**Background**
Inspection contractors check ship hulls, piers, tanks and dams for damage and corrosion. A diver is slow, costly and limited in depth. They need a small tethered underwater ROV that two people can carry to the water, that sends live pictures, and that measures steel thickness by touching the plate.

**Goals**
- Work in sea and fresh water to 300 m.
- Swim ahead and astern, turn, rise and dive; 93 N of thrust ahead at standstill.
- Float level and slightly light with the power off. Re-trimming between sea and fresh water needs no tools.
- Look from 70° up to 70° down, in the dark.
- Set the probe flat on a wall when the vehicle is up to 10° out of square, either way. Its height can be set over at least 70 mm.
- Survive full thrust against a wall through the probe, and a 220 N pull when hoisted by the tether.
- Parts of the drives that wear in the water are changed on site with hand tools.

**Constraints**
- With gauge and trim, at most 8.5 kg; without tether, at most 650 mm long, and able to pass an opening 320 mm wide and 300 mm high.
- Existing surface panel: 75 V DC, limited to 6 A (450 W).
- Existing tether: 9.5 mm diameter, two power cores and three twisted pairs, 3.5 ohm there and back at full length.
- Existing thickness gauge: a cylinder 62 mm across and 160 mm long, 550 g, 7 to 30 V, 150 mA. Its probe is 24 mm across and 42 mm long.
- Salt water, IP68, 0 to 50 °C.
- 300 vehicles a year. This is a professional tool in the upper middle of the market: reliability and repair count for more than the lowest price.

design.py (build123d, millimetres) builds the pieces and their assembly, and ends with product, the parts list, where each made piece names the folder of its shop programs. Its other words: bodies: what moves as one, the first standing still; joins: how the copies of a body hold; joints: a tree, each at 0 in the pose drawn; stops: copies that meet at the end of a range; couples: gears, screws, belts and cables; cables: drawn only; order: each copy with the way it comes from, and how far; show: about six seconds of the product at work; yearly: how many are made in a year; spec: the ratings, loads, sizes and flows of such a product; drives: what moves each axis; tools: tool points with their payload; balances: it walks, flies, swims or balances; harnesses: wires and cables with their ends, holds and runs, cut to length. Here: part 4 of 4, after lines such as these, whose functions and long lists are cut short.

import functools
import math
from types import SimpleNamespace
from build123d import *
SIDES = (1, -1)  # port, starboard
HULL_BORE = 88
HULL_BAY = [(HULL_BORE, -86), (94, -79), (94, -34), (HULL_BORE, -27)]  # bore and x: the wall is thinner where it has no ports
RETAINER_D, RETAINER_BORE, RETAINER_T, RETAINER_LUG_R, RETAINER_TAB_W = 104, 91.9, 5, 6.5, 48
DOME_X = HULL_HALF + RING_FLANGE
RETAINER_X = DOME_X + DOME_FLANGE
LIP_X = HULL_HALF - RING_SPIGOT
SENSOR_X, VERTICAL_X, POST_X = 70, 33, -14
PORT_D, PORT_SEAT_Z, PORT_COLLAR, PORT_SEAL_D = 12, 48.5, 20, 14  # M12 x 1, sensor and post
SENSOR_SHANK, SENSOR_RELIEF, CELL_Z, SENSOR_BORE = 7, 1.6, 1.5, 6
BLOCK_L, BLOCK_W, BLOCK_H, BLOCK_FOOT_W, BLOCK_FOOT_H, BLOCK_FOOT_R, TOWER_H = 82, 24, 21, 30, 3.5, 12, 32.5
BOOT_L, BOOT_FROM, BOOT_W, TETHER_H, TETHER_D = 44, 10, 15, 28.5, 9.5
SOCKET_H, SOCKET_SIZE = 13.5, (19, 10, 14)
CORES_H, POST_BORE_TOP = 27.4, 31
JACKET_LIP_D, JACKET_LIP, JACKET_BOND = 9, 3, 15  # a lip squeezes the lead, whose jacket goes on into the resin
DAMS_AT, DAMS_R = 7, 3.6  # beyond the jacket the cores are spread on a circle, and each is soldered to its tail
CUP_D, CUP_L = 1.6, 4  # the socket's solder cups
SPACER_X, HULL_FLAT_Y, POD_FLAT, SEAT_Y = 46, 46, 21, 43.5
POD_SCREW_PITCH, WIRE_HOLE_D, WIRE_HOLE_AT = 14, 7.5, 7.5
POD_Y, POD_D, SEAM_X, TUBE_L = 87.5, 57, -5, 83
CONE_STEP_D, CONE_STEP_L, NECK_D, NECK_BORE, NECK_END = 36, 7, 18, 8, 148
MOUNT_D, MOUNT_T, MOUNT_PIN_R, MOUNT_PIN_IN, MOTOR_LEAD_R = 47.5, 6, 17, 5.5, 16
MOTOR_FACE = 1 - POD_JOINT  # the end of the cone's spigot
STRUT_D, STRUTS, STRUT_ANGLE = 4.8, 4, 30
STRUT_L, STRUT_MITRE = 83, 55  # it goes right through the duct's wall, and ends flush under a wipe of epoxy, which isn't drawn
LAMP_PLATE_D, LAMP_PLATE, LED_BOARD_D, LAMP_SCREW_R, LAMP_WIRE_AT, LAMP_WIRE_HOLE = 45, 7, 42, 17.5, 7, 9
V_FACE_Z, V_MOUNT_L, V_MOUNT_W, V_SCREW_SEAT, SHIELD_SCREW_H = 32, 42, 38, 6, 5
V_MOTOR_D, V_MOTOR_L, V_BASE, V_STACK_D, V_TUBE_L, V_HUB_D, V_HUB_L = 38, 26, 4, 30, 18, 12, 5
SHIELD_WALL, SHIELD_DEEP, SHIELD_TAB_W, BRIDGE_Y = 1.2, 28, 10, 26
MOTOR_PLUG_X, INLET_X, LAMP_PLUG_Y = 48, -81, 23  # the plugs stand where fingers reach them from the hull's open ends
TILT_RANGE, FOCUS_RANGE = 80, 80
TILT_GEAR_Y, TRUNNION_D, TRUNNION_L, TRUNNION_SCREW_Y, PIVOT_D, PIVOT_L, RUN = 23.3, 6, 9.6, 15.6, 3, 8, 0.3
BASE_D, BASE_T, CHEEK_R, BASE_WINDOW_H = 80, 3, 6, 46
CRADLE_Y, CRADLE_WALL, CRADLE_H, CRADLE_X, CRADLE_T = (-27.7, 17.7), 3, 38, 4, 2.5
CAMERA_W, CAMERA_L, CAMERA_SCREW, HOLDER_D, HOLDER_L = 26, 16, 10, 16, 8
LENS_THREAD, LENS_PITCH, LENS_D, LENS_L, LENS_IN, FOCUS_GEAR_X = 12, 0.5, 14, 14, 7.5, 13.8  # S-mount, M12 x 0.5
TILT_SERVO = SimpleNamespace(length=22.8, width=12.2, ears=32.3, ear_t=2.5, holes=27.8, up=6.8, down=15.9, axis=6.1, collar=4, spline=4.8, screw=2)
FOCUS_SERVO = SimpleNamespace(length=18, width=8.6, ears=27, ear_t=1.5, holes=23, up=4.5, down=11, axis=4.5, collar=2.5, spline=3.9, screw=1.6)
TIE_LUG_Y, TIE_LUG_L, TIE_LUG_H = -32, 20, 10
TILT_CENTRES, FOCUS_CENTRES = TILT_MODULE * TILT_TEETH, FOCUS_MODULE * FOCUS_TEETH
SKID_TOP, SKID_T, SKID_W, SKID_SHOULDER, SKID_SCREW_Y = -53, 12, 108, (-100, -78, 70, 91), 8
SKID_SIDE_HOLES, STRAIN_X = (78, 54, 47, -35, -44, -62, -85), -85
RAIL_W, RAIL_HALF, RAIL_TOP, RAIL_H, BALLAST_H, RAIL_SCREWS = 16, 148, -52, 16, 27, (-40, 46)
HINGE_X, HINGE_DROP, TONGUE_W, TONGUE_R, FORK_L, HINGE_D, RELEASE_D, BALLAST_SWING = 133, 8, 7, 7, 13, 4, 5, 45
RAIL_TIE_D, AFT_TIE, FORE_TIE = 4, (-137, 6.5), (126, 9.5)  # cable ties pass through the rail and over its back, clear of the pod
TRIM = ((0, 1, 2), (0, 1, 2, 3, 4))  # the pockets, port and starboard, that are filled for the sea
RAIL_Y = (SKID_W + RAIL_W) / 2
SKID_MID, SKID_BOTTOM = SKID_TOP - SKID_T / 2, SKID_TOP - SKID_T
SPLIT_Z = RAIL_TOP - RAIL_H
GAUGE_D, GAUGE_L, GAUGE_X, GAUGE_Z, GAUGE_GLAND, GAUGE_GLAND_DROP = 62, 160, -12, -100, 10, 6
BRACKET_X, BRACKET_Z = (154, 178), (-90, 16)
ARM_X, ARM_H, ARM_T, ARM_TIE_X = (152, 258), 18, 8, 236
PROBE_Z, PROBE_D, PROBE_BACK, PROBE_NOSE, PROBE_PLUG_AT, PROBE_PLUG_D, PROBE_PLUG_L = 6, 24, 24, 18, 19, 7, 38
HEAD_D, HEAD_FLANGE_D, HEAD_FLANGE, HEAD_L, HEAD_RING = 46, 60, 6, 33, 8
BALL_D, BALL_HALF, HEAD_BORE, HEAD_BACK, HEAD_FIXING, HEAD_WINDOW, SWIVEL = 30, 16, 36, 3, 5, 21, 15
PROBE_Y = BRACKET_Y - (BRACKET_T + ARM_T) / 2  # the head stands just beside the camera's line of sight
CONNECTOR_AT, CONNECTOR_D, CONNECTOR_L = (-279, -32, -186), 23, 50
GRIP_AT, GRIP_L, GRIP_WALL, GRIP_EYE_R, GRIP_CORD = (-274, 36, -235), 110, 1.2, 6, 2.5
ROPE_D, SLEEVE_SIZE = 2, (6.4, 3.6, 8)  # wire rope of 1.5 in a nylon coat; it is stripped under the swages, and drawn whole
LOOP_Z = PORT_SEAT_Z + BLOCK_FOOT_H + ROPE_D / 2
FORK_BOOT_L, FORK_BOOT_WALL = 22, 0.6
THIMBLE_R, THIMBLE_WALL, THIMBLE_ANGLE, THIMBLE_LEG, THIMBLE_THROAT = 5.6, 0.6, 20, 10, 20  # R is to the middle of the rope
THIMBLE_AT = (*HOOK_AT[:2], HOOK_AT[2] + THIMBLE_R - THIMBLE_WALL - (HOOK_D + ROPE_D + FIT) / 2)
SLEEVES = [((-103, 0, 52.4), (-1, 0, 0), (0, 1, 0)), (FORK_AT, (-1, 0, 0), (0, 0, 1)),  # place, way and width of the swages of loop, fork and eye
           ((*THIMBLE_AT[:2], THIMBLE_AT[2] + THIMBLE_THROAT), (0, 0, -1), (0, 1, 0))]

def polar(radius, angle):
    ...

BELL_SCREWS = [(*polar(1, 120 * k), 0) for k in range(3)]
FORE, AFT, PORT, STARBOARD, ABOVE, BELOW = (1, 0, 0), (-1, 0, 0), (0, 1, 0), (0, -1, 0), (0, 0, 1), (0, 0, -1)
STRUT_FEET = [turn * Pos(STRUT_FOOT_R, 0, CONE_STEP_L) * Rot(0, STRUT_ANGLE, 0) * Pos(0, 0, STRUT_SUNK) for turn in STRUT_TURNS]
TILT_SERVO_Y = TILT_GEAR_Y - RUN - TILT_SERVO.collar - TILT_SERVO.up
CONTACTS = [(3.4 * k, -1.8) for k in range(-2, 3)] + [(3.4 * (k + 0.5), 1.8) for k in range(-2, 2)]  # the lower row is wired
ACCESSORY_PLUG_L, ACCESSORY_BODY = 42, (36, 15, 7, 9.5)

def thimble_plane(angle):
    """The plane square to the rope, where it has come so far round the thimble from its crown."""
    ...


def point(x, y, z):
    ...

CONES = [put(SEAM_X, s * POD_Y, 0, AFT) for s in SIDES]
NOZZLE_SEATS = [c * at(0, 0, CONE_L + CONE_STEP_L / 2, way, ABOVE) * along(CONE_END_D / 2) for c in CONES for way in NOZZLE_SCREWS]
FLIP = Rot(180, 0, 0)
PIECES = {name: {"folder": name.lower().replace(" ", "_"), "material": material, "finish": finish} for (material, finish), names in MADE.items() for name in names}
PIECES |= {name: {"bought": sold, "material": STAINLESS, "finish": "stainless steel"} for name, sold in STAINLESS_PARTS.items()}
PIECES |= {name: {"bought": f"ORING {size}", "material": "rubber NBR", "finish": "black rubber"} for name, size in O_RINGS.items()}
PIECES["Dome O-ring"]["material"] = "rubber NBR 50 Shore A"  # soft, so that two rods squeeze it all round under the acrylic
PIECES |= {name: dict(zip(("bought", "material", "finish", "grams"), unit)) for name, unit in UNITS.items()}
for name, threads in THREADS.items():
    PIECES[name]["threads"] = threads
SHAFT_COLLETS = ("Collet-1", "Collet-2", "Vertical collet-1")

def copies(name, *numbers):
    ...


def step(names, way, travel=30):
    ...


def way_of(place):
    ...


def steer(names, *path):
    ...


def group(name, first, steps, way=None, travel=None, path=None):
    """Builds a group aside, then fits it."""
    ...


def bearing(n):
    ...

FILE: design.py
def pod_joint_steps(n, out, back):
    return [*group(f"inner spacer {n}", f"Inner spacer-{n}", [step(f"Pod dowel-{n}", out)], path=[[0, 56 * back[1], 0], [90, 0, 0]]),
            step(f"Spacer O-ring-{2 * n - 1}", out), step(f"Outer spacer-{n}", out), step(f"Spacer O-ring-{2 * n}", out),
            *group(f"thruster tube {n}", f"Thruster tube-{n}", [step(f"Pod O-ring-{2 * n}", FORE), step(f"Mount dowel-{n}", AFT, 40)], out, 30),
            *[steer(copies(name, 2 * n - 1, 2 * n), [0, 50 * back[1], 0], [90, 0, 0]) for name in ("Pod washer", "Pod screw, thread lock")]]


def pod_steps(n):
    return [*group(f"stern drive {n}", f"Motor mount-{n}", [
                step([f"Stern motor stator-{n}", f"Stern motor rotor-{n}"], AFT), step(copies("Motor screw, thread lock", *range(4 * n - 3, 4 * n + 1)), FORE),
                step(f"Coupling-{n}", AFT), step(f"Stern shaft-{n}", AFT), step(copies("Coupling screw, thread lock", 2 * n - 1, 2 * n), STARBOARD)], AFT, 120),
            *group(f"cone {n}", f"Tail cone-{n}", [step(f"Pod O-ring-{2 * n - 1}", FORE), step(bearing(n), AFT)], AFT, 220),
            *group(f"lamp {n}", f"LED board-{n}", [step(f"Lamp mount-{n}", AFT), step(f"Reflector-{n}", FORE)], FORE, 30),
            step(copies("Lamp screw", 2 * n - 1, 2 * n), FORE), step(f"Lamp dome-{n}", FORE, 60)]


def struts(n):
    return copies("Nozzle strut", *range(STRUTS * (n - 1) + 1, STRUTS * n + 1))


def nozzle_steps(n):
    """Hub and duct stand in a jig while the struts are bonded in with black epoxy, which is wiped flush over their ends."""
    ways = [way_of(CONES[n - 1] * foot * FLIP) for foot in STRUT_FEET]
    return [*group(f"nozzle {n}", [f"Nozzle hub-{n}", f"Nozzle-{n}"], [step(strut, way, STRUT_L + 20) for strut, way in zip(struts(n), ways)], AFT, 110),
            *[step(f"Nozzle screw-{k}", way_of(NOZZLE_SEATS[k - 1]), 90) for k in (2 * n - 1, 2 * n)]]


def cartridge_steps(n, out):
    back = tuple(-v for v in out)
    return group(f"cartridge {n}", f"Seal body-{n}", [step(f"Cartridge O-ring-{n}", back), step(f"Lip seal-{2 * n - 1}", out), step(f"Seal core-{n}", out),
                                                      step(f"Lip seal-{2 * n}", out), step(f"Seal washer-{n}", out)], out, 90)


def propeller_steps(n, name, out):
    return [step(copy, out, 60) for copy in (SHAFT_COLLETS[n - 1], f"Cone ring-{n}", f"{name}-1", f"Propeller nut-{n}")]


def weights(n):
    first = sum(map(len, TRIM[:n - 1])) + 1
    return copies("Ballast weight", *range(first, first + len(TRIM[n - 1])))


def ballast_steps(n, out):
    return [step(f"Ballast rail-{n}", out), step(copies("Rail screw", 2 * n - 1, 2 * n), out, 40),
            step(f"Hinge friction ring-{2 * n - 1}", PORT), step(f"Hinge friction ring-{2 * n}", STARBOARD),
            *group(f"ballast {n}", f"Ballast pod-{n}", [step(f"Skid shoe-{n}", BELOW), step(copies("Shoe washer", 2 * n - 1, 2 * n), BELOW), step(copies("Shoe screw", 2 * n - 1, 2 * n), BELOW),
                                                        step(weights(n), ABOVE)], BELOW, 30),
            step(f"Hinge pin-{n}", out), step(f"Release pin-{n}", out)]


# Gland, sensor housing and post nut go in with thread lock; post, nozzle screws and probe holder screws with anti-corrosion paste.
# Each lamp mount gets a film of heat-sink compound on both faces, under the LED board and on the tube's end.
# The skid's screws are snugged to 0.3 N m; the rear pair draw their bushes against the plate, and leave the ring free.
# The rod nuts get 0.4 N m and no thread lock: more bends the retaining rings, and the lock crazes the domes.
# The pod screws take a right-angle torque driver, set to 2.2 N m, and the post nut a ratcheting ring spanner, from the empty hull's ends.
# The vertical motor's bell is pressed home and its screws are tightened with a 0.1 feeler under the clip, which is then drawn out.
# The termination is made on the bench: the lead gets its tails and is threaded in, the socket is soldered through the block's open underside,
# and the whole is potted and tried at 45 bar. The hull's leads are laid and taped before the board set goes in.
ORDER = [
    {"put": ["Hull tube-1"]}, step("Ring pin-1", FORE), step("Ring pin-2", AFT), *pod_joint_steps(1, PORT, STARBOARD), *pod_joint_steps(2, STARBOARD, PORT),
    step(["Port O-ring-1", "Port O-ring-2", "Gland O-ring-1", "Gland saddle-1", "Sensor saddle-1"], ABOVE),
    *group("termination", "Termination post-1", [step("Termination block-1", ABOVE, 70), step("Accessory socket-1", AFT), step(["Tether plug-1", "Tether socket-1"], AFT),
                                                 {"put": ["Potting-1"], "in_place": "poured"}], ABOVE, 30),
    *[steer(name, [0, 0, -25], [-110, 0, 0]) for name in ("Saddle washer-1", "Post nut-1")],
    *group("vertical drive", "Vertical motor stator-1", [
        step(bearing(3), ABOVE), step(bearing(4), BELOW), step("Vertical motor bell-1", BELOW), step("Wave washer-1", ABOVE), step("Vertical shaft-1", ABOVE, 40), step("Retaining clip-1", AFT),
        *[step(f"Bell screw, thread lock-{k + 1}", way) for k, way in enumerate(BELL_SCREWS)],
        step("Vertical mount-1", ABOVE, 60), step(copies("Vertical motor screw, thread lock", 1, 2, 3, 4), ABOVE, 60),
        step("Motor shield-1", BELOW, 45), step("Shield screw-1", FORE), step("Shield screw-2", AFT)], path=[[0, 0, -41.5], [110, 0, 0]]),
    step("Vertical gland-1", ABOVE, 70),
    *group("sensor", "Sensor housing-1", [step("Pressure sensor-1", ABOVE)], ABOVE, 70),
    *pod_steps(1), *pod_steps(2),
    *group("board set", "Heat sink-1", [
        step(["Thermal pad-1", "Desiccant pack-1"], ABOVE), step("Power board-1", ABOVE), step(copies("Board screw", 1, 2) + copies("Standoff", 1, 2, 3, 4), ABOVE),
        step("Processor board-1", ABOVE), step(copies("Board screw", 3, 4, 5, 6), ABOVE)], AFT, 200),
    *group("rear ring", "Rear hull ring-1", [step("Hull O-ring-2", FORE), step("Dome O-ring-2", AFT)], AFT, 110),
    step(copies("Sink screw", 1, 2), AFT, 110), step("Navigation board-1", AFT, 110), step(copies("Navigation screw", 1, 2), AFT, 110),
    *group("front ring", "Front hull ring-1", [
        step("Hull O-ring-1", AFT), step("Dome O-ring-1", FORE),
        *group("camera unit", "Camera base-1", [
            step(["Tilt servo case-1", "Tilt servo output-1"], PORT, 50), step(copies("Servo screw", 3, 4), PORT, 40), steer("Tilt pinion-1", [0, 3, 0], [-45, 0, 0]),
            step("Tilt horn screw-1", PORT),
            *group("cradle", "Camera cradle-1", [
                step("Camera-1", AFT), step(copies("Camera screw", 1, 2), FORE), step(["Focus servo case-1", "Focus servo output-1"], FORE), step(copies("Servo screw", 1, 2), FORE),
                step("Lens-1", FORE), step("Lens gear-1", FORE), step("Focus pinion-1", FORE), step("Focus horn screw-1", FORE)], FORE, 40),
            steer("Tilt gear-1", [0, 10, 0], [40, 0, 0]), step("Trunnion screw-1", FORE), step("Tilt pivot pin-1", STARBOARD)], AFT, 60),
        step(copies("Base screw", 1, 2, 3, 4), AFT, 50), step("Camera cover-1", FORE), step(copies("Cover screw", 1, 2), AFT, 70)], FORE, 110),
    step("Main dome-1", FORE, 70), step("Main dome-2", AFT, 100), step("Retaining ring-1", FORE, 70), step("Retaining ring-2", AFT, 100),
    step(copies("Rod bush", 1, 2) + copies("Skid bush", 1, 2), FORE, 60), step(copies("Rod bush", 3, 4), AFT, 100),
    step(copies("Hull rod", 1, 2), FORE, 290), step(copies("Rod nut", 1, 2), FORE, 60), step(copies("Rod nut", 3, 4), AFT, 100),
    *nozzle_steps(1), *nozzle_steps(2),
    *cartridge_steps(1, AFT), *cartridge_steps(2, AFT), *cartridge_steps(3, ABOVE), step("Splitter-1", ABOVE, 90),
    *propeller_steps(1, "Port propeller", AFT), *propeller_steps(2, "Starboard propeller", AFT), *propeller_steps(3, "Vertical propeller", ABOVE),
    *group("skid", "Skid plate-1", [*ballast_steps(1, PORT), *ballast_steps(2, STARBOARD)], BELOW, 40),
    step(copies("Skid screw", 1, 2), FORE, 70), step(copies("Sliding bush", 1, 2), AFT, 130), step(copies("Skid screw", 3, 4), AFT, 130),
    *[step(name, BELOW, 60) for name in ("Strain eye-1", "Strain washer-1", "Strain screw-1", "Clamp base-1", copies("Clamp base screw", 1, 2), "Thickness gauge-1", "Clamp cap-1",
                                         copies("Clamp screw", 1, 2, 3, 4))],
    *group("probe holder", "Probe arm-1", [
        step("Probe socket-1", FORE), step(copies("Socket screw", 1, 2), FORE, 50),
        *group("gimbal", "Probe ring-1", [step("Probe ball-1", FORE), step(copies("Friction ring", 3, 4), FORE), step("Inner gimbal pin-1", ABOVE), step("Inner gimbal pin-2", BELOW)], FORE, 40),
        step(copies("Friction ring", 1, 2), FORE), step("Outer gimbal pin-1", PORT), step("Outer gimbal pin-2", STARBOARD), step("Probe-1", FORE, 45),
        step("Probe screw-1", PORT), step("Probe screw-2", ABOVE), step("Probe plug-1", ABOVE),
        step("Probe bracket-1", PORT), step(copies("Arm washer", 1, 2), STARBOARD), step(copies("Arm screw", 1, 2), STARBOARD, 50)], FORE, 80),
    step(copies("Bracket screw", 1, 2), BELOW, 80), step(copies("Rope sleeve", 1, 2), ABOVE, 200), {"put": ["Fork boot-1"], "in_place": "threaded"}, step("Accessory plug-1", AFT, 140),
    step("Snap hook-1", AFT), {"put": ["Rope thimble-1"], "in_place": "opened"}, step("Rope sleeve-3", ABOVE), {"put": ["Tether grip-1"], "in_place": "threaded"},
    *group("float", "Float-1", [step(copies("Float plug", 1, 2), ABOVE), step("Tail plug-1", AFT)], ABOVE, 100), step("Float screw-1", ABOVE, 40),
]


def stern_body(n, name):
    return [f"{piece}-{n}" for piece in ("Stern motor rotor", "Coupling", "Stern shaft", "Bearing inner ring", "Collet", "Cone ring", "Propeller nut")] + [
        f"{name}-1", *copies("Coupling screw, thread lock", 2 * n - 1, 2 * n)]


def ballast_body(n):
    return [f"Ballast pod-{n}", f"Skid shoe-{n}", *copies("Shoe washer", 2 * n - 1, 2 * n), *copies("Shoe screw", 2 * n - 1, 2 * n), *weights(n)]


def hinge(name, on, where, axis, **more):
    return {"name": name, "type": "hinge", "on": on, "moves": name, "at": point(*where), "axis": list(axis)} | more


HANDS = ((1, "port", 1), (2, "starboard", -1))
SHAFTS, SEAL_SEATS = ("Stern shaft-1", "Stern shaft-2", "Vertical shaft-1"), ("Tail cone-1", "Tail cone-2", "Vertical gland-1")

# Supply: the surface panel sends 75 V down the tether and limits it to 6 A; its stop switch and breaker cut it, and with it every drive.
# On the power board an 8 A fuse feeds:
#   75 V       fuses of 5, 2.5 and 5 A -> three bridges (100 V, 16 A) -> VH plugs (10 A) -> stern motors (3.1 A, peak 7.1) and vertical motor (1.2 A, peak 2.9);
#              sensorless, by shunts that are read both ways; no brakes; every gate input is pulled low
#   75 V       a 2 A fuse -> the converters:
#   1 A, 13 V  two, each held to its current by a sense resistor -> PH plugs -> port and starboard lamp
#   24 V 1 A   switched by the controller, and from it 12 V 0.5 A -> hull harness -> accessory socket -> gauge cable -> thickness gauge -> probe lead -> probe
#   12 V 1 A   gate drivers and motor controller (0.1 A), and by the link the processor board (0.7 A), which feeds:
#     12 V camera, 5 V 2 A tilt and focus servo (camera harness); 3.3 V pressure sensor (sensor lead) and navigation board (navigation lead), both I2C
# Of the tether's three twisted pairs, one carries commands, and one the gauge's readings from the accessory socket.


def socket_on(board, ref, **more):
    return {"board": f"{board} board-1", "ref": ref} | more


def end_on(copy, by, where, out, **more):
    return {"on": copy, "by": by, "at": point(*where), "out": list(out)} | more


def hull_plug(board, ref, **more):
    """A lead of the hull, plugged in from an open end once the board set is in."""
    return socket_on(board, ref, after="@board set", **more)


def in_line(by, where, out, mates, **more):
    return {"by": by, "at": point(*where), "out": list(out), "row": list(ABOVE), "mates": mates} | more


def taped(x, s, angle=52, bore=HULL_BORE):
    return {"by": "tape", "on": "Hull tube-1", "at": point(x, *polar(bore / 2 - 1.8, 90 - s * angle)), "along": list(FORE)}


def run(*via, **more):
    """A run of wires through ends, holds, free lengths and points."""
    return {"via": [point(*v) if isinstance(v, tuple) else v for v in via]} | more


def straight(a, b, size, *wires, first=(1, 1)):
    """Wires from pin to pin in turn, each as net, colour, amps."""
    return [[net, f"{a}.{first[0] + k}", f"{b}.{first[1] + k}", f"{size} {colour}", amps] for k, (net, colour, amps) in enumerate(wires)]


def phases(n, amps):
    return [(f"{phase}{n}", colour, amps) for phase, colour in zip("UVW", ("red", "yellow", "blue"))]


def tied(copy, where, way):
    return {"tie": copy, "at": point(*where), "along": list(way)}


def outside_cable(name, kind, d, amps, a, b, holds, *via):
    return {"name": name, "after": "Snap hook-1", "ends": {"a": a, "b": b}, "holds": holds, "runs": [run("a", *via, "b")], "cables": [{"kind": kind, "d": d, "from": "a", "to": "b", "amps": amps}]}


SUPPLY = [("TETHER", "red", 6), ("RETURN", "black", 6)]
SIGNALS = [("DATA_A", "blue", 0.03), ("DATA_B", "white", 0.03), ("VIDEO_P", "green", 0.02), ("VIDEO_N", "grey", 0.02)]
SPARE_PAIR = [("GAUGE_A", "violet", 0.02), ("GAUGE_B", "brown", 0.02)]
I2C = [("+3V3", "red", 0.02), ("GND", "black", 0.02), ("SCL", "yellow", 0.01), ("SDA", "green", 0.01)]
SERVO = [("+5V", "red", 0.3), ("GND", "brown", 0.3)]
CAMERA_WIRES = {"camera": [("+12V", "red", 0.15), ("GND", "black", 0.15), ("VIDEO", "yellow", 0.02)],
                "tilt": [*SERVO, ("TILT", "orange", 0.01)], "focus": [*SERVO, ("FOCUS", "orange", 0.01)]}
TETHER_CORES = [[net, str(pin), str(pin), colour + " 1.3 mm2" * (pin <= len(SUPPLY)), amps] for pin, (net, colour, amps) in enumerate(SUPPLY + SIGNALS + SPARE_PAIR, 1)]
JACKET_END, CUPS_X = POST_X - BOOT_L + JACKET_LIP + JACKET_BOND, POST_X - BLOCK_L + SOCKET_SIZE[2] + CUP_L
DAMS = [polar(DAMS_R, angle) for angle in (0, 180, 50, 90, 130, 230, 270, 310)]
BAY_D = HULL_BAY[1][0]
CAMERA_PLUG_AT, CAMERA_TIE_AT = (62, -17, 27), (LIP_X - BASE_T - TIE_LUG_L + 1.5, TIE_LUG_Y + 1.6, 0)
CONNECTOR_X, CONNECTOR_Y, CONNECTOR_Z = CONNECTOR_AT
GAUGE_ENDS = [(GAUGE_X + s * (GAUGE_L / 2 + GAUGE_GLAND), 0, GAUGE_Z - GAUGE_GLAND_DROP) for s in SIDES]

HARNESSES = [
    {"name": "Tether lead and hull harness", "after": "Tether plug-1",  # its tails reach out of the hull's rear mouth, where they get their housings
     "ends": {"plug": end_on("Tether plug-1", "mould", (CONNECTOR_X, CONNECTOR_Y, CONNECTOR_Z + CONNECTOR_L), ABOVE),
              "jacket": {"by": "strip", "at": point(JACKET_END, 0, PORT_SEAT_Z + TETHER_H), "along": list(FORE)},
              # The joints are filled with solder and left bare in the resin, so water that has got into a core's strands stops there.
              "dams": {"by": "splice", "at": point(JACKET_END + DAMS_AT, 0, PORT_SEAT_Z + TETHER_H), "along": list(FORE),
                       "pins": {str(pin): point(JACKET_END + DAMS_AT, y, PORT_SEAT_Z + TETHER_H + z) for pin, (y, z) in enumerate(DAMS, 1)}},
              "socket": end_on("Accessory socket-1", "solder", (CUPS_X, 0, PORT_SEAT_Z + SOCKET_H), FORE,
                               pins={str(pin): point(CUPS_X, -u, PORT_SEAT_Z + SOCKET_H + v) for pin, (u, v) in enumerate(CONTACTS, 1)}, fitted_in_place=True),
              **{end: hull_plug(board, ref, fitted_in_place=True) for end, board, ref in (("inlet", "Power", "J1"), ("accessory", "Power", "J7"), ("signals", "Processor", "J2"))}},
     "holds": {"boot": {"by": "Termination block-1", "at": point(POST_X - BOOT_L + JACKET_LIP / 2, 0, PORT_SEAT_Z + TETHER_H), "along": list(FORE)},
               "post": {"at": point(POST_X, 0, PORT_SEAT_Z), "along": list(BELOW)}, "fork": {"at": point(-50, 4, 24), "along": list(AFT)}},
     "runs": [run("plug", 364, (-283, -30, -71), (-264, -22, 0), (-209, -12, 55), (-137, -4, 75), "boot", JACKET_LIP / 2 + JACKET_BOND, "jacket"),
              run("jacket", DAMS_AT, "dams", 46, (POST_X - 7, 0, PORT_SEAT_Z + CORES_H), (POST_X + 1, 0, PORT_SEAT_Z + CORES_H - 7), "post", 68, (POST_X - 1, 0, 24), (-28, 2, 17), "fork"),
              run("socket", 75, (POST_X - 7, 0, PORT_SEAT_Z + SOCKET_H), "post"),
              run("fork", 55, (-66, 2, 18), (-78, 0, 4), "inlet", cover="twisted"),  # the supply pair is twisted and led low, to keep its field off the compass
              run("fork", 70, (-70, 8, 24), (INLET_X, 12, 8), "accessory"),
              run("fork", 55, (-62, 9, 31), (-70, 20, 29), (-69, 17, 17), "signals", cover="twisted")],
     "cables": [{"kind": "8x0.14 black flexible PUR cable, two power cores and three twisted pairs", "d": TETHER_D, "from": "plug", "to": "jacket", "cores": TETHER_CORES}],
     "wires": [*straight("jacket", "dams", "AWG16 PVC", *SUPPLY), *straight("jacket", "dams", "AWG26 PVC", *SIGNALS, *SPARE_PAIR, first=(3, 3)),  # the resin bonds to primed PVC
               *straight("dams", "inlet", "AWG16 PVC", *SUPPLY), *straight("dams", "signals", "AWG26 PVC", *SIGNALS, first=(3, 1)),
               *straight("dams", "socket", "AWG26 PVC", *SPARE_PAIR, first=(7, 4)),
               *straight("socket", "accessory", "AWG24 PVC", ("+24V", "orange", 1), ("GND", "black", 1.5), ("AUX12V", "yellow", 0.5))]},
    # Each motor and lamp has a plug in its pod, with slack enough to be plugged in before the pod's mouth.
    *[{"name": f"{hand.title()} motor lead", "after": "@sensor",
       "ends": {"pod": in_line("MR30", (52, s * (POD_Y + 12), 8), FORE, f"{hand.title()} motor tail.pod", fitted_in_place=True),
                "bridge": hull_plug("Power", f"J{2 * n}", keyed=f"{hand} label")},
       "runs": [run("pod", 135, (72, s * (POD_Y + 5), 8), (60, s * (POD_Y - 1), 8), *[(SPACER_X, s * y, WIRE_HOLE_AT) for y in (78, 66, 54, 42)], (SPACER_X, s * 27, 2), "bridge", cover="sleeve")],
       "wires": straight("pod", "bridge", "AWG20 PTFE", *phases(2 * n - 1, 3.1))} for n, hand, s in HANDS],
    *[{"name": f"{hand.title()} motor tail", "after": f"Stern motor stator-{n}",
       "ends": {"motor": end_on(f"Stern motor stator-{n}", "lead", (SEAM_X - MOTOR_FACE, s * POD_Y, MOTOR_LEAD_R), FORE, pitch=1.6),
                "pod": in_line("MR30", (52, s * (POD_Y + 12), 8), AFT, f"{hand.title()} motor lead.pod", fitted_in_place=True)},
       "runs": [run("motor", 35, "pod", cover="sleeve")], "wires": straight("motor", "pod", "AWG20 PTFE", *phases(2 * n - 1, 3.1))} for n, hand, s in HANDS],
    *[{"name": f"{hand.title()} lamp lead", "after": "@sensor",
       "ends": {"pod": in_line("JST PH 2", (56, s * (POD_Y + 11), -9), AFT, f"{hand.title()} lamp tail.pod", fitted_in_place=True),
                "driver": hull_plug("Power", f"J{4 + n}", keyed="each lead reaches its own side only")},
       "holds": {"fore": taped(14, s, 99), "aft": taped(-56, s, 95, BAY_D)},
       "runs": [run("pod", 140, (38, s * (POD_Y + 10), -9), (36, s * (POD_Y - 1), -9), *[(SPACER_X, s * y, -WIRE_HOLE_AT) for y in (78, 66, 54, 42)], (34, s * 35, -7), "fore", cover="sleeve"),
                run("fore", 72, "aft", 55, (-76, s * 33, -4), "driver")],
       "wires": straight("pod", "driver", "AWG24 PTFE", (f"LAMP{n}", "white", 1), (f"SENSE{n}", "black", 1))} for n, hand, s in HANDS],
    *[{"name": f"{hand.title()} lamp tail", "after": f"LED board-{n}",
       "ends": {"lamp": {"board": f"LED board-{n}", "ref": "J1", "out": list(AFT)}, "pod": in_line("JST PH 2", (56, s * (POD_Y + 11), -9), FORE, f"{hand.title()} lamp lead.pod")},
       "runs": [run("lamp", 70, (86, s * POD_Y, LAMP_WIRE_AT), (80, s * (POD_Y - 4), -8), "pod")],
       "wires": straight("lamp", "pod", "AWG24 PTFE", (f"LAMP>LAMP{n}", "white", 1), (f"GND>SENSE{n}", "black", 1))} for n, hand, s in HANDS],
    {"name": "Vertical motor lead", "after": "@sensor",
     "ends": {"motor": end_on("Vertical motor stator-1", "lead", (VERTICAL_X, V_MOTOR_D / 2 - 1, V_FACE_Z - V_BASE / 2 - 0.3), PORT, row=list(FORE)),
              "bridge": hull_plug("Power", "J3", keyed="red housing")},
     "runs": [run("motor", 95, (30, 26, 26), (18, 26, 14), (16, 16, 0), (36, 4, -2), "bridge")],
     "wires": straight("motor", "bridge", "AWG20 PTFE", *phases(2, 1.2))},
    {"name": "Sensor lead", "after": "@sensor",
     "ends": {"cell": end_on("Pressure sensor-1", "lead", (SENSOR_X, 0, PORT_SEAT_Z + CELL_Z), BELOW, pitch=0.8),
              "bus": hull_plug("Processor", "J4", fitted_in_place=True, keyed="both sockets lie on one bus, so either serves")},
     "holds": {"fore": taped(48, 1), "aft": taped(-24, 1)},
     "runs": [run("cell", 65, (SENSOR_X, 2, 35), (68, 20, 28), "fore", cover="sleeve"), run("fore", 73, "aft", 52, "bus")], "wires": straight("cell", "bus", "AWG28 PTFE", *I2C)},
    {"name": "Link", "after": "Processor board-1", "ends": {"power": socket_on("Power", "J8"), "processor": socket_on("Processor", "J1")},
     "runs": [run("power", 60, (-78, -18, -2), (-70, -25, 11), "processor")],
     "wires": straight("power", "processor", "AWG26 PTFE", ("+12V", "yellow", 0.7), ("GND", "black", 0.35), ("COMMAND", "blue", 0.01), ("STATUS", "white", 0.01), ("GND", "black", 0.35))},
    {"name": "Navigation lead", "after": "Processor board-1", "ends": {"compass": socket_on("Navigation", "J1", after="Navigation screw-1"), "bus": socket_on("Processor", "J5")},
     "runs": [run("compass", 70, (-110, 0, 14), (-98, 2, 6), (-76, 3, 12), "bus")], "wires": straight("compass", "bus", "AWG28 PTFE", *I2C)},
    # The camera unit is plugged in while it is held before the hull; the slack then lies to starboard, away from the gears.
    {"name": "Camera harness", "after": "@sensor",
     "ends": {"board": hull_plug("Processor", "J3"), "unit": in_line("PicoBlade 9", CAMERA_PLUG_AT, FORE, "Camera tail.hull")},
     "holds": {"fore": tied("Motor shield-1", (VERTICAL_X, -BRIDGE_Y - 1.6, V_FACE_Z - SHIELD_DEEP / 2), FORE), "aft": taped(-24, -1)},
     "runs": [run("board", 60, "aft", 60, "fore"), run("fore", 85, (60, -32, 19), (76, -29, 21), (78, -19, 26), "unit")],
     "wires": straight("board", "unit", "AWG30 silicone", *[wire for wires in CAMERA_WIRES.values() for wire in wires])},
    {"name": "Camera tail", "after": "Tilt pivot pin-1",
     "ends": {"hull": in_line("PicoBlade 9", CAMERA_PLUG_AT, AFT, "Camera harness.unit"), "camera": end_on("Camera-1", "lead", (DOME_X + CRADLE_X - CAMERA_L, -8, 0), AFT),
              "tilt": end_on("Tilt servo case-1", "lead", (DOME_X - TILT_CENTRES, TILT_SERVO_Y - TILT_SERVO.down, 3), STARBOARD),
              "focus": end_on("Focus servo case-1", "lead", (DOME_X + CRADLE_X + CRADLE_T - FOCUS_SERVO.down, -FOCUS_CENTRES, 0), AFT)},
     "holds": {"lug": tied("Camera base-1", CAMERA_TIE_AT, BELOW)},
     "runs": [run("hull", 40, (54, -22, 22), (60, -26, 12), "lug"), run("lug", 60, (66, -24, -13), (70, -14, -10), (78, -10, -2), "camera"), run("lug", 55, (62, -25, -11), (60, -18, -2), (68, -14, 4), "tilt"),
              run("lug", 60, (66, -28, -14), (72, -22, -12), (80, -21, -2), "focus")],
     "wires": [wire for k, (end, wires) in enumerate(CAMERA_WIRES.items()) for wire in straight("hull", end, "AWG30 silicone", *wires, first=(3 * k + 1, 1))]},
    {"name": "Tether", "after": "Tether grip-1",  # its first half metre: the grip takes its pull, and the bight to the connector hangs slack
     "ends": {"socket": end_on("Tether socket-1", "mould", (CONNECTOR_X, CONNECTOR_Y, CONNECTOR_Z - CONNECTOR_L), BELOW), "surface": {"by": "open", "at": point(-288, 32, -20), "out": [0.2, 0, -1]}},
     "holds": {end: {"by": "Tether grip-1", "at": point(*GRIP_AT[:2], GRIP_AT[2] + z), "along": list(ABOVE)} for end, z in (("throat", 4), ("tail", GRIP_L - 4))},
     "runs": [run("socket", 205, (-276, -34, -284), (-272, 2, -318), (-273, 38, -284), "throat", cover="braid"), run("throat", GRIP_L - 8, "tail", 111, "surface")],
     "cables": [{"kind": "8x0.14 yellow flexible cable, two power cores, three twisted pairs and an aramid strength member in a neutrally buoyant foam jacket",
                 "d": TETHER_D, "from": "socket", "to": "surface", "cores": TETHER_CORES}]},
    outside_cable("Gauge cable", "4x0.25 black flexible cable", 6, 0.15, end_on("Accessory plug-1", "mould", (POST_X - BLOCK_L - ACCESSORY_PLUG_L, 0, PORT_SEAT_Z + SOCKET_H), AFT),
                  end_on("Thickness gauge-1", "mould", GAUGE_ENDS[1], AFT),
                  {hand: tied(f"Ballast rail-{n}", (AFT_TIE[0] - 3, s * (SKID_W / 2 - 3.4), SPLIT_Z + AFT_TIE[1] + 3), (-s, 0, -0.8 * s)) for n, hand, s in HANDS},
                  385, (-209, 4, 46), (-258, 0, -10), (-262, -8, -66), (-215, -30, -100), (-165, -46, -80), "starboard", 134, (-121, 0, -48), "port", 208, (-184, 36, -108), (-160, 8, -126)),
    outside_cable("Probe lead", "orange coax", 3.5, 0.01, end_on("Thickness gauge-1", "mould", GAUGE_ENDS[0], FORE),
                  end_on("Probe plug-1", "mould", (ARM_X[1] + HEAD_L - PROBE_PLUG_AT, PROBE_Y, PROBE_Z + PROBE_D / 2 + PROBE_PLUG_L), ABOVE),
                  {"bracket": tied("Probe bracket-1", (BRACKET_X[0] + 5, PROBE_Y + ARM_T / 2 - 2.2, -32), (0.1, 0, 1)), "rail": tied("Ballast rail-2", (FORE_TIE[0], 2 - SKID_W / 2, SPLIT_Z + FORE_TIE[1] + RAIL_TIE_D), (-1, 0, -0.3)),
                   "arm": tied("Probe arm-1", (ARM_TIE_X, PROBE_Y - ARM_T / 2 - 2, PROBE_Z), ABOVE)},
                  132, (125, 20, -92), "bracket", 334, (160, 29, -2), (162, 18, 32), (187, 0, 77), (204, -25, 42), (195, -44, -25), "rail",
                  258, (100, -42, -74), (125, -14, -84), (190, 5, -50), "arm", 172, (240, 22, 75), (256, 30, 106)),
]


def swaged(n, side, way=1):
    """Where the rope enters and leaves one side of a swage."""
    where, length, width = map(Vector, SLEEVES[n])
    half = (FORK_BOOT_L if n == 1 else SLEEVE_SIZE[2]) / 2
    return [(where + width * side * ROPE_D / 2 - length * way * s * half, length * way) for s in SIDES]


# The strain relief is a bridle. One rope runs from the skid through the fork to an eye round the thimble, into which the hook snaps;
# the other from a loop round the termination to the fork. Each is pull-tested to 500 N, a third of what breaks it.
LOOP_R = (BLOCK_W + ROPE_D) / 2
LOOP_SIDE = [(POST_X - BLOCK_L - ROPE_D / 2, LOOP_R / 2, (0, 1)), (POST_X - BLOCK_L - ROPE_D / 2, LOOP_R - 3, (0, 1)), (POST_X - BLOCK_L + 2, LOOP_R, (1, 0)), (POST_X, LOOP_R, (1, 0))]
LOOP = [*[((x, -y, LOOP_Z), (u, -v, 0)) for x, y, (u, v) in LOOP_SIDE], ((POST_X + LOOP_R, 0, LOOP_Z), PORT), *[((x, y, LOOP_Z), (-u, -v, 0)) for x, y, (u, v) in LOOP_SIDE[::-1]]]
EYE = [(Vector(THIMBLE_AT) + p.origin, p.z_dir) for p in (thimble_plane(k * (90 + THIMBLE_ANGLE) / 2) for k in range(-2, 3))]
STERN_X = -RETAINER_X - RETAINER_T
CABLES = [{"d": ROPE_D, "finish": "black plastic", "through": [["frame", point(*where), list(way)] for where, way in rope]} for rope in (
    [((STRAIN_X - 17, 0, SKID_BOTTOM - 1.8), AFT), ((STERN_X, 0, SKID_BOTTOM - 1.2), (-1, 0, 0.2)), ((-152, 0, -38), (-1, 0, 1.2)), *swaged(1, -1),
     ((-240, 0, -34), (-1, 0, -2.5)), ((-280, 0, -150), (-1, 0, -4)), *swaged(2, -1), *EYE, *swaged(2, 1, -1)],
    [*swaged(0, -1, -1), *LOOP, *swaged(0, 1), ((STERN_X, 0, LOOP_Z), AFT), ((-152, 0, 32), (-1, 0, -1)), *swaged(1, 1)])]

product = {
    "name": "Tethered underwater inspection ROV with thickness gauge",
    "yearly": 300,
    "balances": True,  # it swims
    "pieces": PIECES,
    "bodies": {
        "frame": ["Hull tube-1"],
        "port propeller": stern_body(1, "Port propeller"),
        "starboard propeller": stern_body(2, "Starboard propeller"),
        "vertical propeller": ["Vertical motor bell-1", "Vertical shaft-1", "Wave washer-1", "Retaining clip-1", *copies("Bell screw, thread lock", 1, 2, 3),
                               *copies("Bearing inner ring", 3, 4), "Vertical collet-1", "Cone ring-3", "Vertical propeller-1", "Propeller nut-3"],
        "camera tilt": ["Camera cradle-1", "Camera cover-1", "Camera-1", "Focus servo case-1", "Tilt gear-1", "Trunnion screw-1", "Tilt pivot pin-1",
                        *copies("Camera screw", 1, 2), *copies("Cover screw", 1, 2), *copies("Servo screw", 1, 2)],
        "tilt servo": ["Tilt servo output-1", "Tilt pinion-1", "Tilt horn screw-1"],
        "camera focus": ["Lens-1", "Lens gear-1"],
        "focus servo": ["Focus servo output-1", "Focus pinion-1", "Focus horn screw-1"],
        **{f"{hand} ballast": ballast_body(n) for n, hand, _ in HANDS},
        **{f"{hand} release": [f"Release pin-{n}"] for n, hand, _ in HANDS},
        "probe gimbal": ["Probe ring-1", *copies("Inner gimbal pin", 1, 2), *copies("Friction ring", 3, 4)],
        "probe": ["Probe ball-1", "Probe-1", "Probe plug-1", *copies("Probe screw", 1, 2)],
    },
    "joins": [
        ["Termination block-1", "Termination post-1", "overmould"], ["Accessory socket-1", "Termination block-1", "glue"],
        ["Pressure sensor-1", "Sensor housing-1", "glue"], ["Desiccant pack-1", "Heat sink-1", "glue"], ["Tilt pivot pin-1", "Camera cradle-1", "glue"],
        *[[saddle, "Hull tube-1", "glue"] for saddle in ("Gland saddle-1", "Sensor saddle-1")],  # bedded in sealant
        *[[plug, "Float-1", "glue"] for plug in ("Float plug-1", "Float plug-2", "Tail plug-1")],
        ["Accessory plug-1", "Accessory socket-1", "press"], ["Probe plug-1", "Probe-1", "press"],  # plugged in by hand, and held by their own contacts and latch
        *[[f"Bearing outer ring-{n}", seat, "press"] for n, seat in enumerate(("Tail cone-1", "Tail cone-2", "Vertical motor stator-1", "Vertical motor stator-1"), 1)],
        *[[f"Cartridge O-ring-{n}", seat, "press"] for n, seat in enumerate(SEAL_SEATS, 1)],  # pushed in by hand, and shut in by the collet
        *[[f"Seal core-{n}", f"Seal body-{n}", "glue"] for n in (1, 2, 3)],
        *[[f"Seal washer-{n}", f"Seal core-{n}", "press"] for n in (1, 2, 3)],
        *[[collet, shaft, "clamp"] for collet, shaft in zip(SHAFT_COLLETS, SHAFTS)],  # a cone and a nut close it, not a screw across its slit
        ["Lens gear-1", "Lens-1", "press"],  # on the lens's knurled barrel, drawn plain
        ["Tilt pinion-1", "Tilt servo output-1", "press"], ["Focus pinion-1", "Focus servo output-1", "press"],  # on splines, drawn plain
        *[[f"Hinge pin-{n}", f"Ballast rail-{n}", "press"] for n in (1, 2)],
        ["Clamp cap-1", "Thickness gauge-1", "clamp"],
        ["Potting-1", "Termination post-1", "glue"], ["Potting-1", "Termination block-1", "glue"],
        ["Tether grip-1", "Snap hook-1", "linked"], ["Rope thimble-1", "Snap hook-1", "linked"], ["Fork boot-1", "Rope sleeve-2", "glue"],
        *[[strut, f"{end}-{n}", "glue"] for n in (1, 2) for strut in struts(n) for end in ("Nozzle hub", "Nozzle")],
        *[[f"{pin}-{n}", seat, "press"] for n in (1, 2) for pin, seat in (
            ("Ring pin", "Hull tube-1"), ("Pod dowel", f"Inner spacer-{n}"), ("Mount dowel", f"Thruster tube-{n}"), ("Outer gimbal pin", "Probe socket-1"), ("Inner gimbal pin", "Probe ring-1"))],
    ],  # the tether connector has no join: it hangs on the lead that it is moulded to

    "joints": [
        *[hinge(f"{hand} propeller", "frame", (SEAM_X - NECK_END, s * POD_Y, 0), FORE) for _, hand, s in HANDS],
        hinge("vertical propeller", "frame", (VERTICAL_X, 0, V_FACE_Z), ABOVE),
        hinge("camera tilt", "frame", (DOME_X, 0, 0), STARBOARD, range=[-TILT_RANGE, TILT_RANGE]),
        hinge("tilt servo", "frame", (DOME_X - TILT_CENTRES, TILT_GEAR_Y, 0), STARBOARD),
        hinge("camera focus", "camera tilt", (DOME_X + FOCUS_GEAR_X, 0, 0), FORE, type="screw", pitch=LENS_PITCH, range=[-FOCUS_RANGE, FOCUS_RANGE]),  # the controller ends the servos' travel
        hinge("focus servo", "camera tilt", (DOME_X + FOCUS_GEAR_X, -FOCUS_CENTRES, 0), FORE),
        *[hinge(f"{hand} release", "frame", (HINGE_X, s * RAIL_Y, SPLIT_Z - HINGE_DROP), (0, s, 0), type="slide", range=[0, RAIL_W + 6], comes_out=True) for _, hand, s in HANDS],
        *[hinge(f"{hand} ballast", "frame", (-HINGE_X, s * RAIL_Y, SPLIT_Z - HINGE_DROP), PORT, range=[0, BALLAST_SWING], after={f"{hand} release": RAIL_W + 6},
                holds_by=[f"Release pin-{n}", f"Ballast pod-{n}"]) for n, hand, s in HANDS],
        hinge("probe gimbal", "frame", (ARM_X[1] + HEAD_L, PROBE_Y, PROBE_Z), PORT, range=[-SWIVEL, SWIVEL], holds_by=["Friction ring-1", "Probe ring-1"]),
        hinge("probe", "probe gimbal", (ARM_X[1] + HEAD_L, PROBE_Y, PROBE_Z), ABOVE, range=[-SWIVEL, SWIVEL], holds_by=["Friction ring-3", "Probe ball-1"]),
    ],
    "stops": [{"joint": f"{hand} ballast", "at": angle, "between": [f"Ballast pod-{n}", f"Ballast rail-{n}"]} for n, hand, _ in HANDS for angle in (0, BALLAST_SWING)],
    "couples": [{"follows": "tilt servo", "drive": "camera tilt", "ratio": -1, "between": ["Tilt pinion-1", "Tilt gear-1"]},
                {"follows": "focus servo", "drive": "camera focus", "ratio": -1, "between": ["Focus pinion-1", "Lens gear-1"]}],
    "drives": [
        *[{"joint": f"{hand} propeller", "by": [f"Stern motor stator-{n}", f"Stern motor rotor-{n}"], "rated": 0.4, "peak": 0.9, "speed": 18000} for n, hand, _ in HANDS],
        {"joint": "vertical propeller", "by": ["Vertical motor stator-1", "Vertical motor bell-1"], "rated": 0.1, "peak": 0.25, "speed": 27000},
        {"joint": "camera tilt", "by": ["Tilt servo case-1", "Tilt servo output-1"], "rated": 0.06, "peak": 0.17, "speed": 300},
        {"joint": "camera focus", "by": ["Focus servo case-1", "Focus servo output-1"], "rated": 0.02, "peak": 0.055, "speed": 300},
    ],
    "tools": [{"on": "Probe-1", "at": point(ARM_X[1] + HEAD_L + PROBE_NOSE, PROBE_Y, PROBE_Z), "payload_kg": 0}],
    "cables": CABLES,
    "harnesses": HARNESSES,
    "order": ORDER,
    "show": [
        {"light": True, "seconds": 0.3},
        {"move": {"vertical propeller": -1080, "camera tilt": -TILT_RANGE}, "seconds": 1.4},
        {"move": {"port propeller": -1440, "starboard propeller": 1440, "vertical propeller": -1440, "camera tilt": 60}, "seconds": 2},
        {"move": {"port propeller": -720, "starboard propeller": 2160, "camera tilt": 0, "camera focus": FOCUS_RANGE}, "seconds": 1.3},
        {"move": {"port propeller": -1080, "starboard propeller": 2520, "vertical propeller": -720, "probe gimbal": 10, "probe": 8}, "seconds": 1.2},
    ],
    "spec": {
        "grams": 7200,
        "size": [None, 289, None], "depth_m": 300, "volts": 75, "watts": 450, "ip": 68, "use": "underwater, salt water", "celsius": [0, 50],
        "loads": [{"on": "Probe-1", "newtons": 93, "way": list(AFT)},  # full thrust against a wall
                  {"on": "Strain eye-1", "newtons": 220, "way": list(AFT)}],  # hoisted by the tether, three times its weight
    },
}
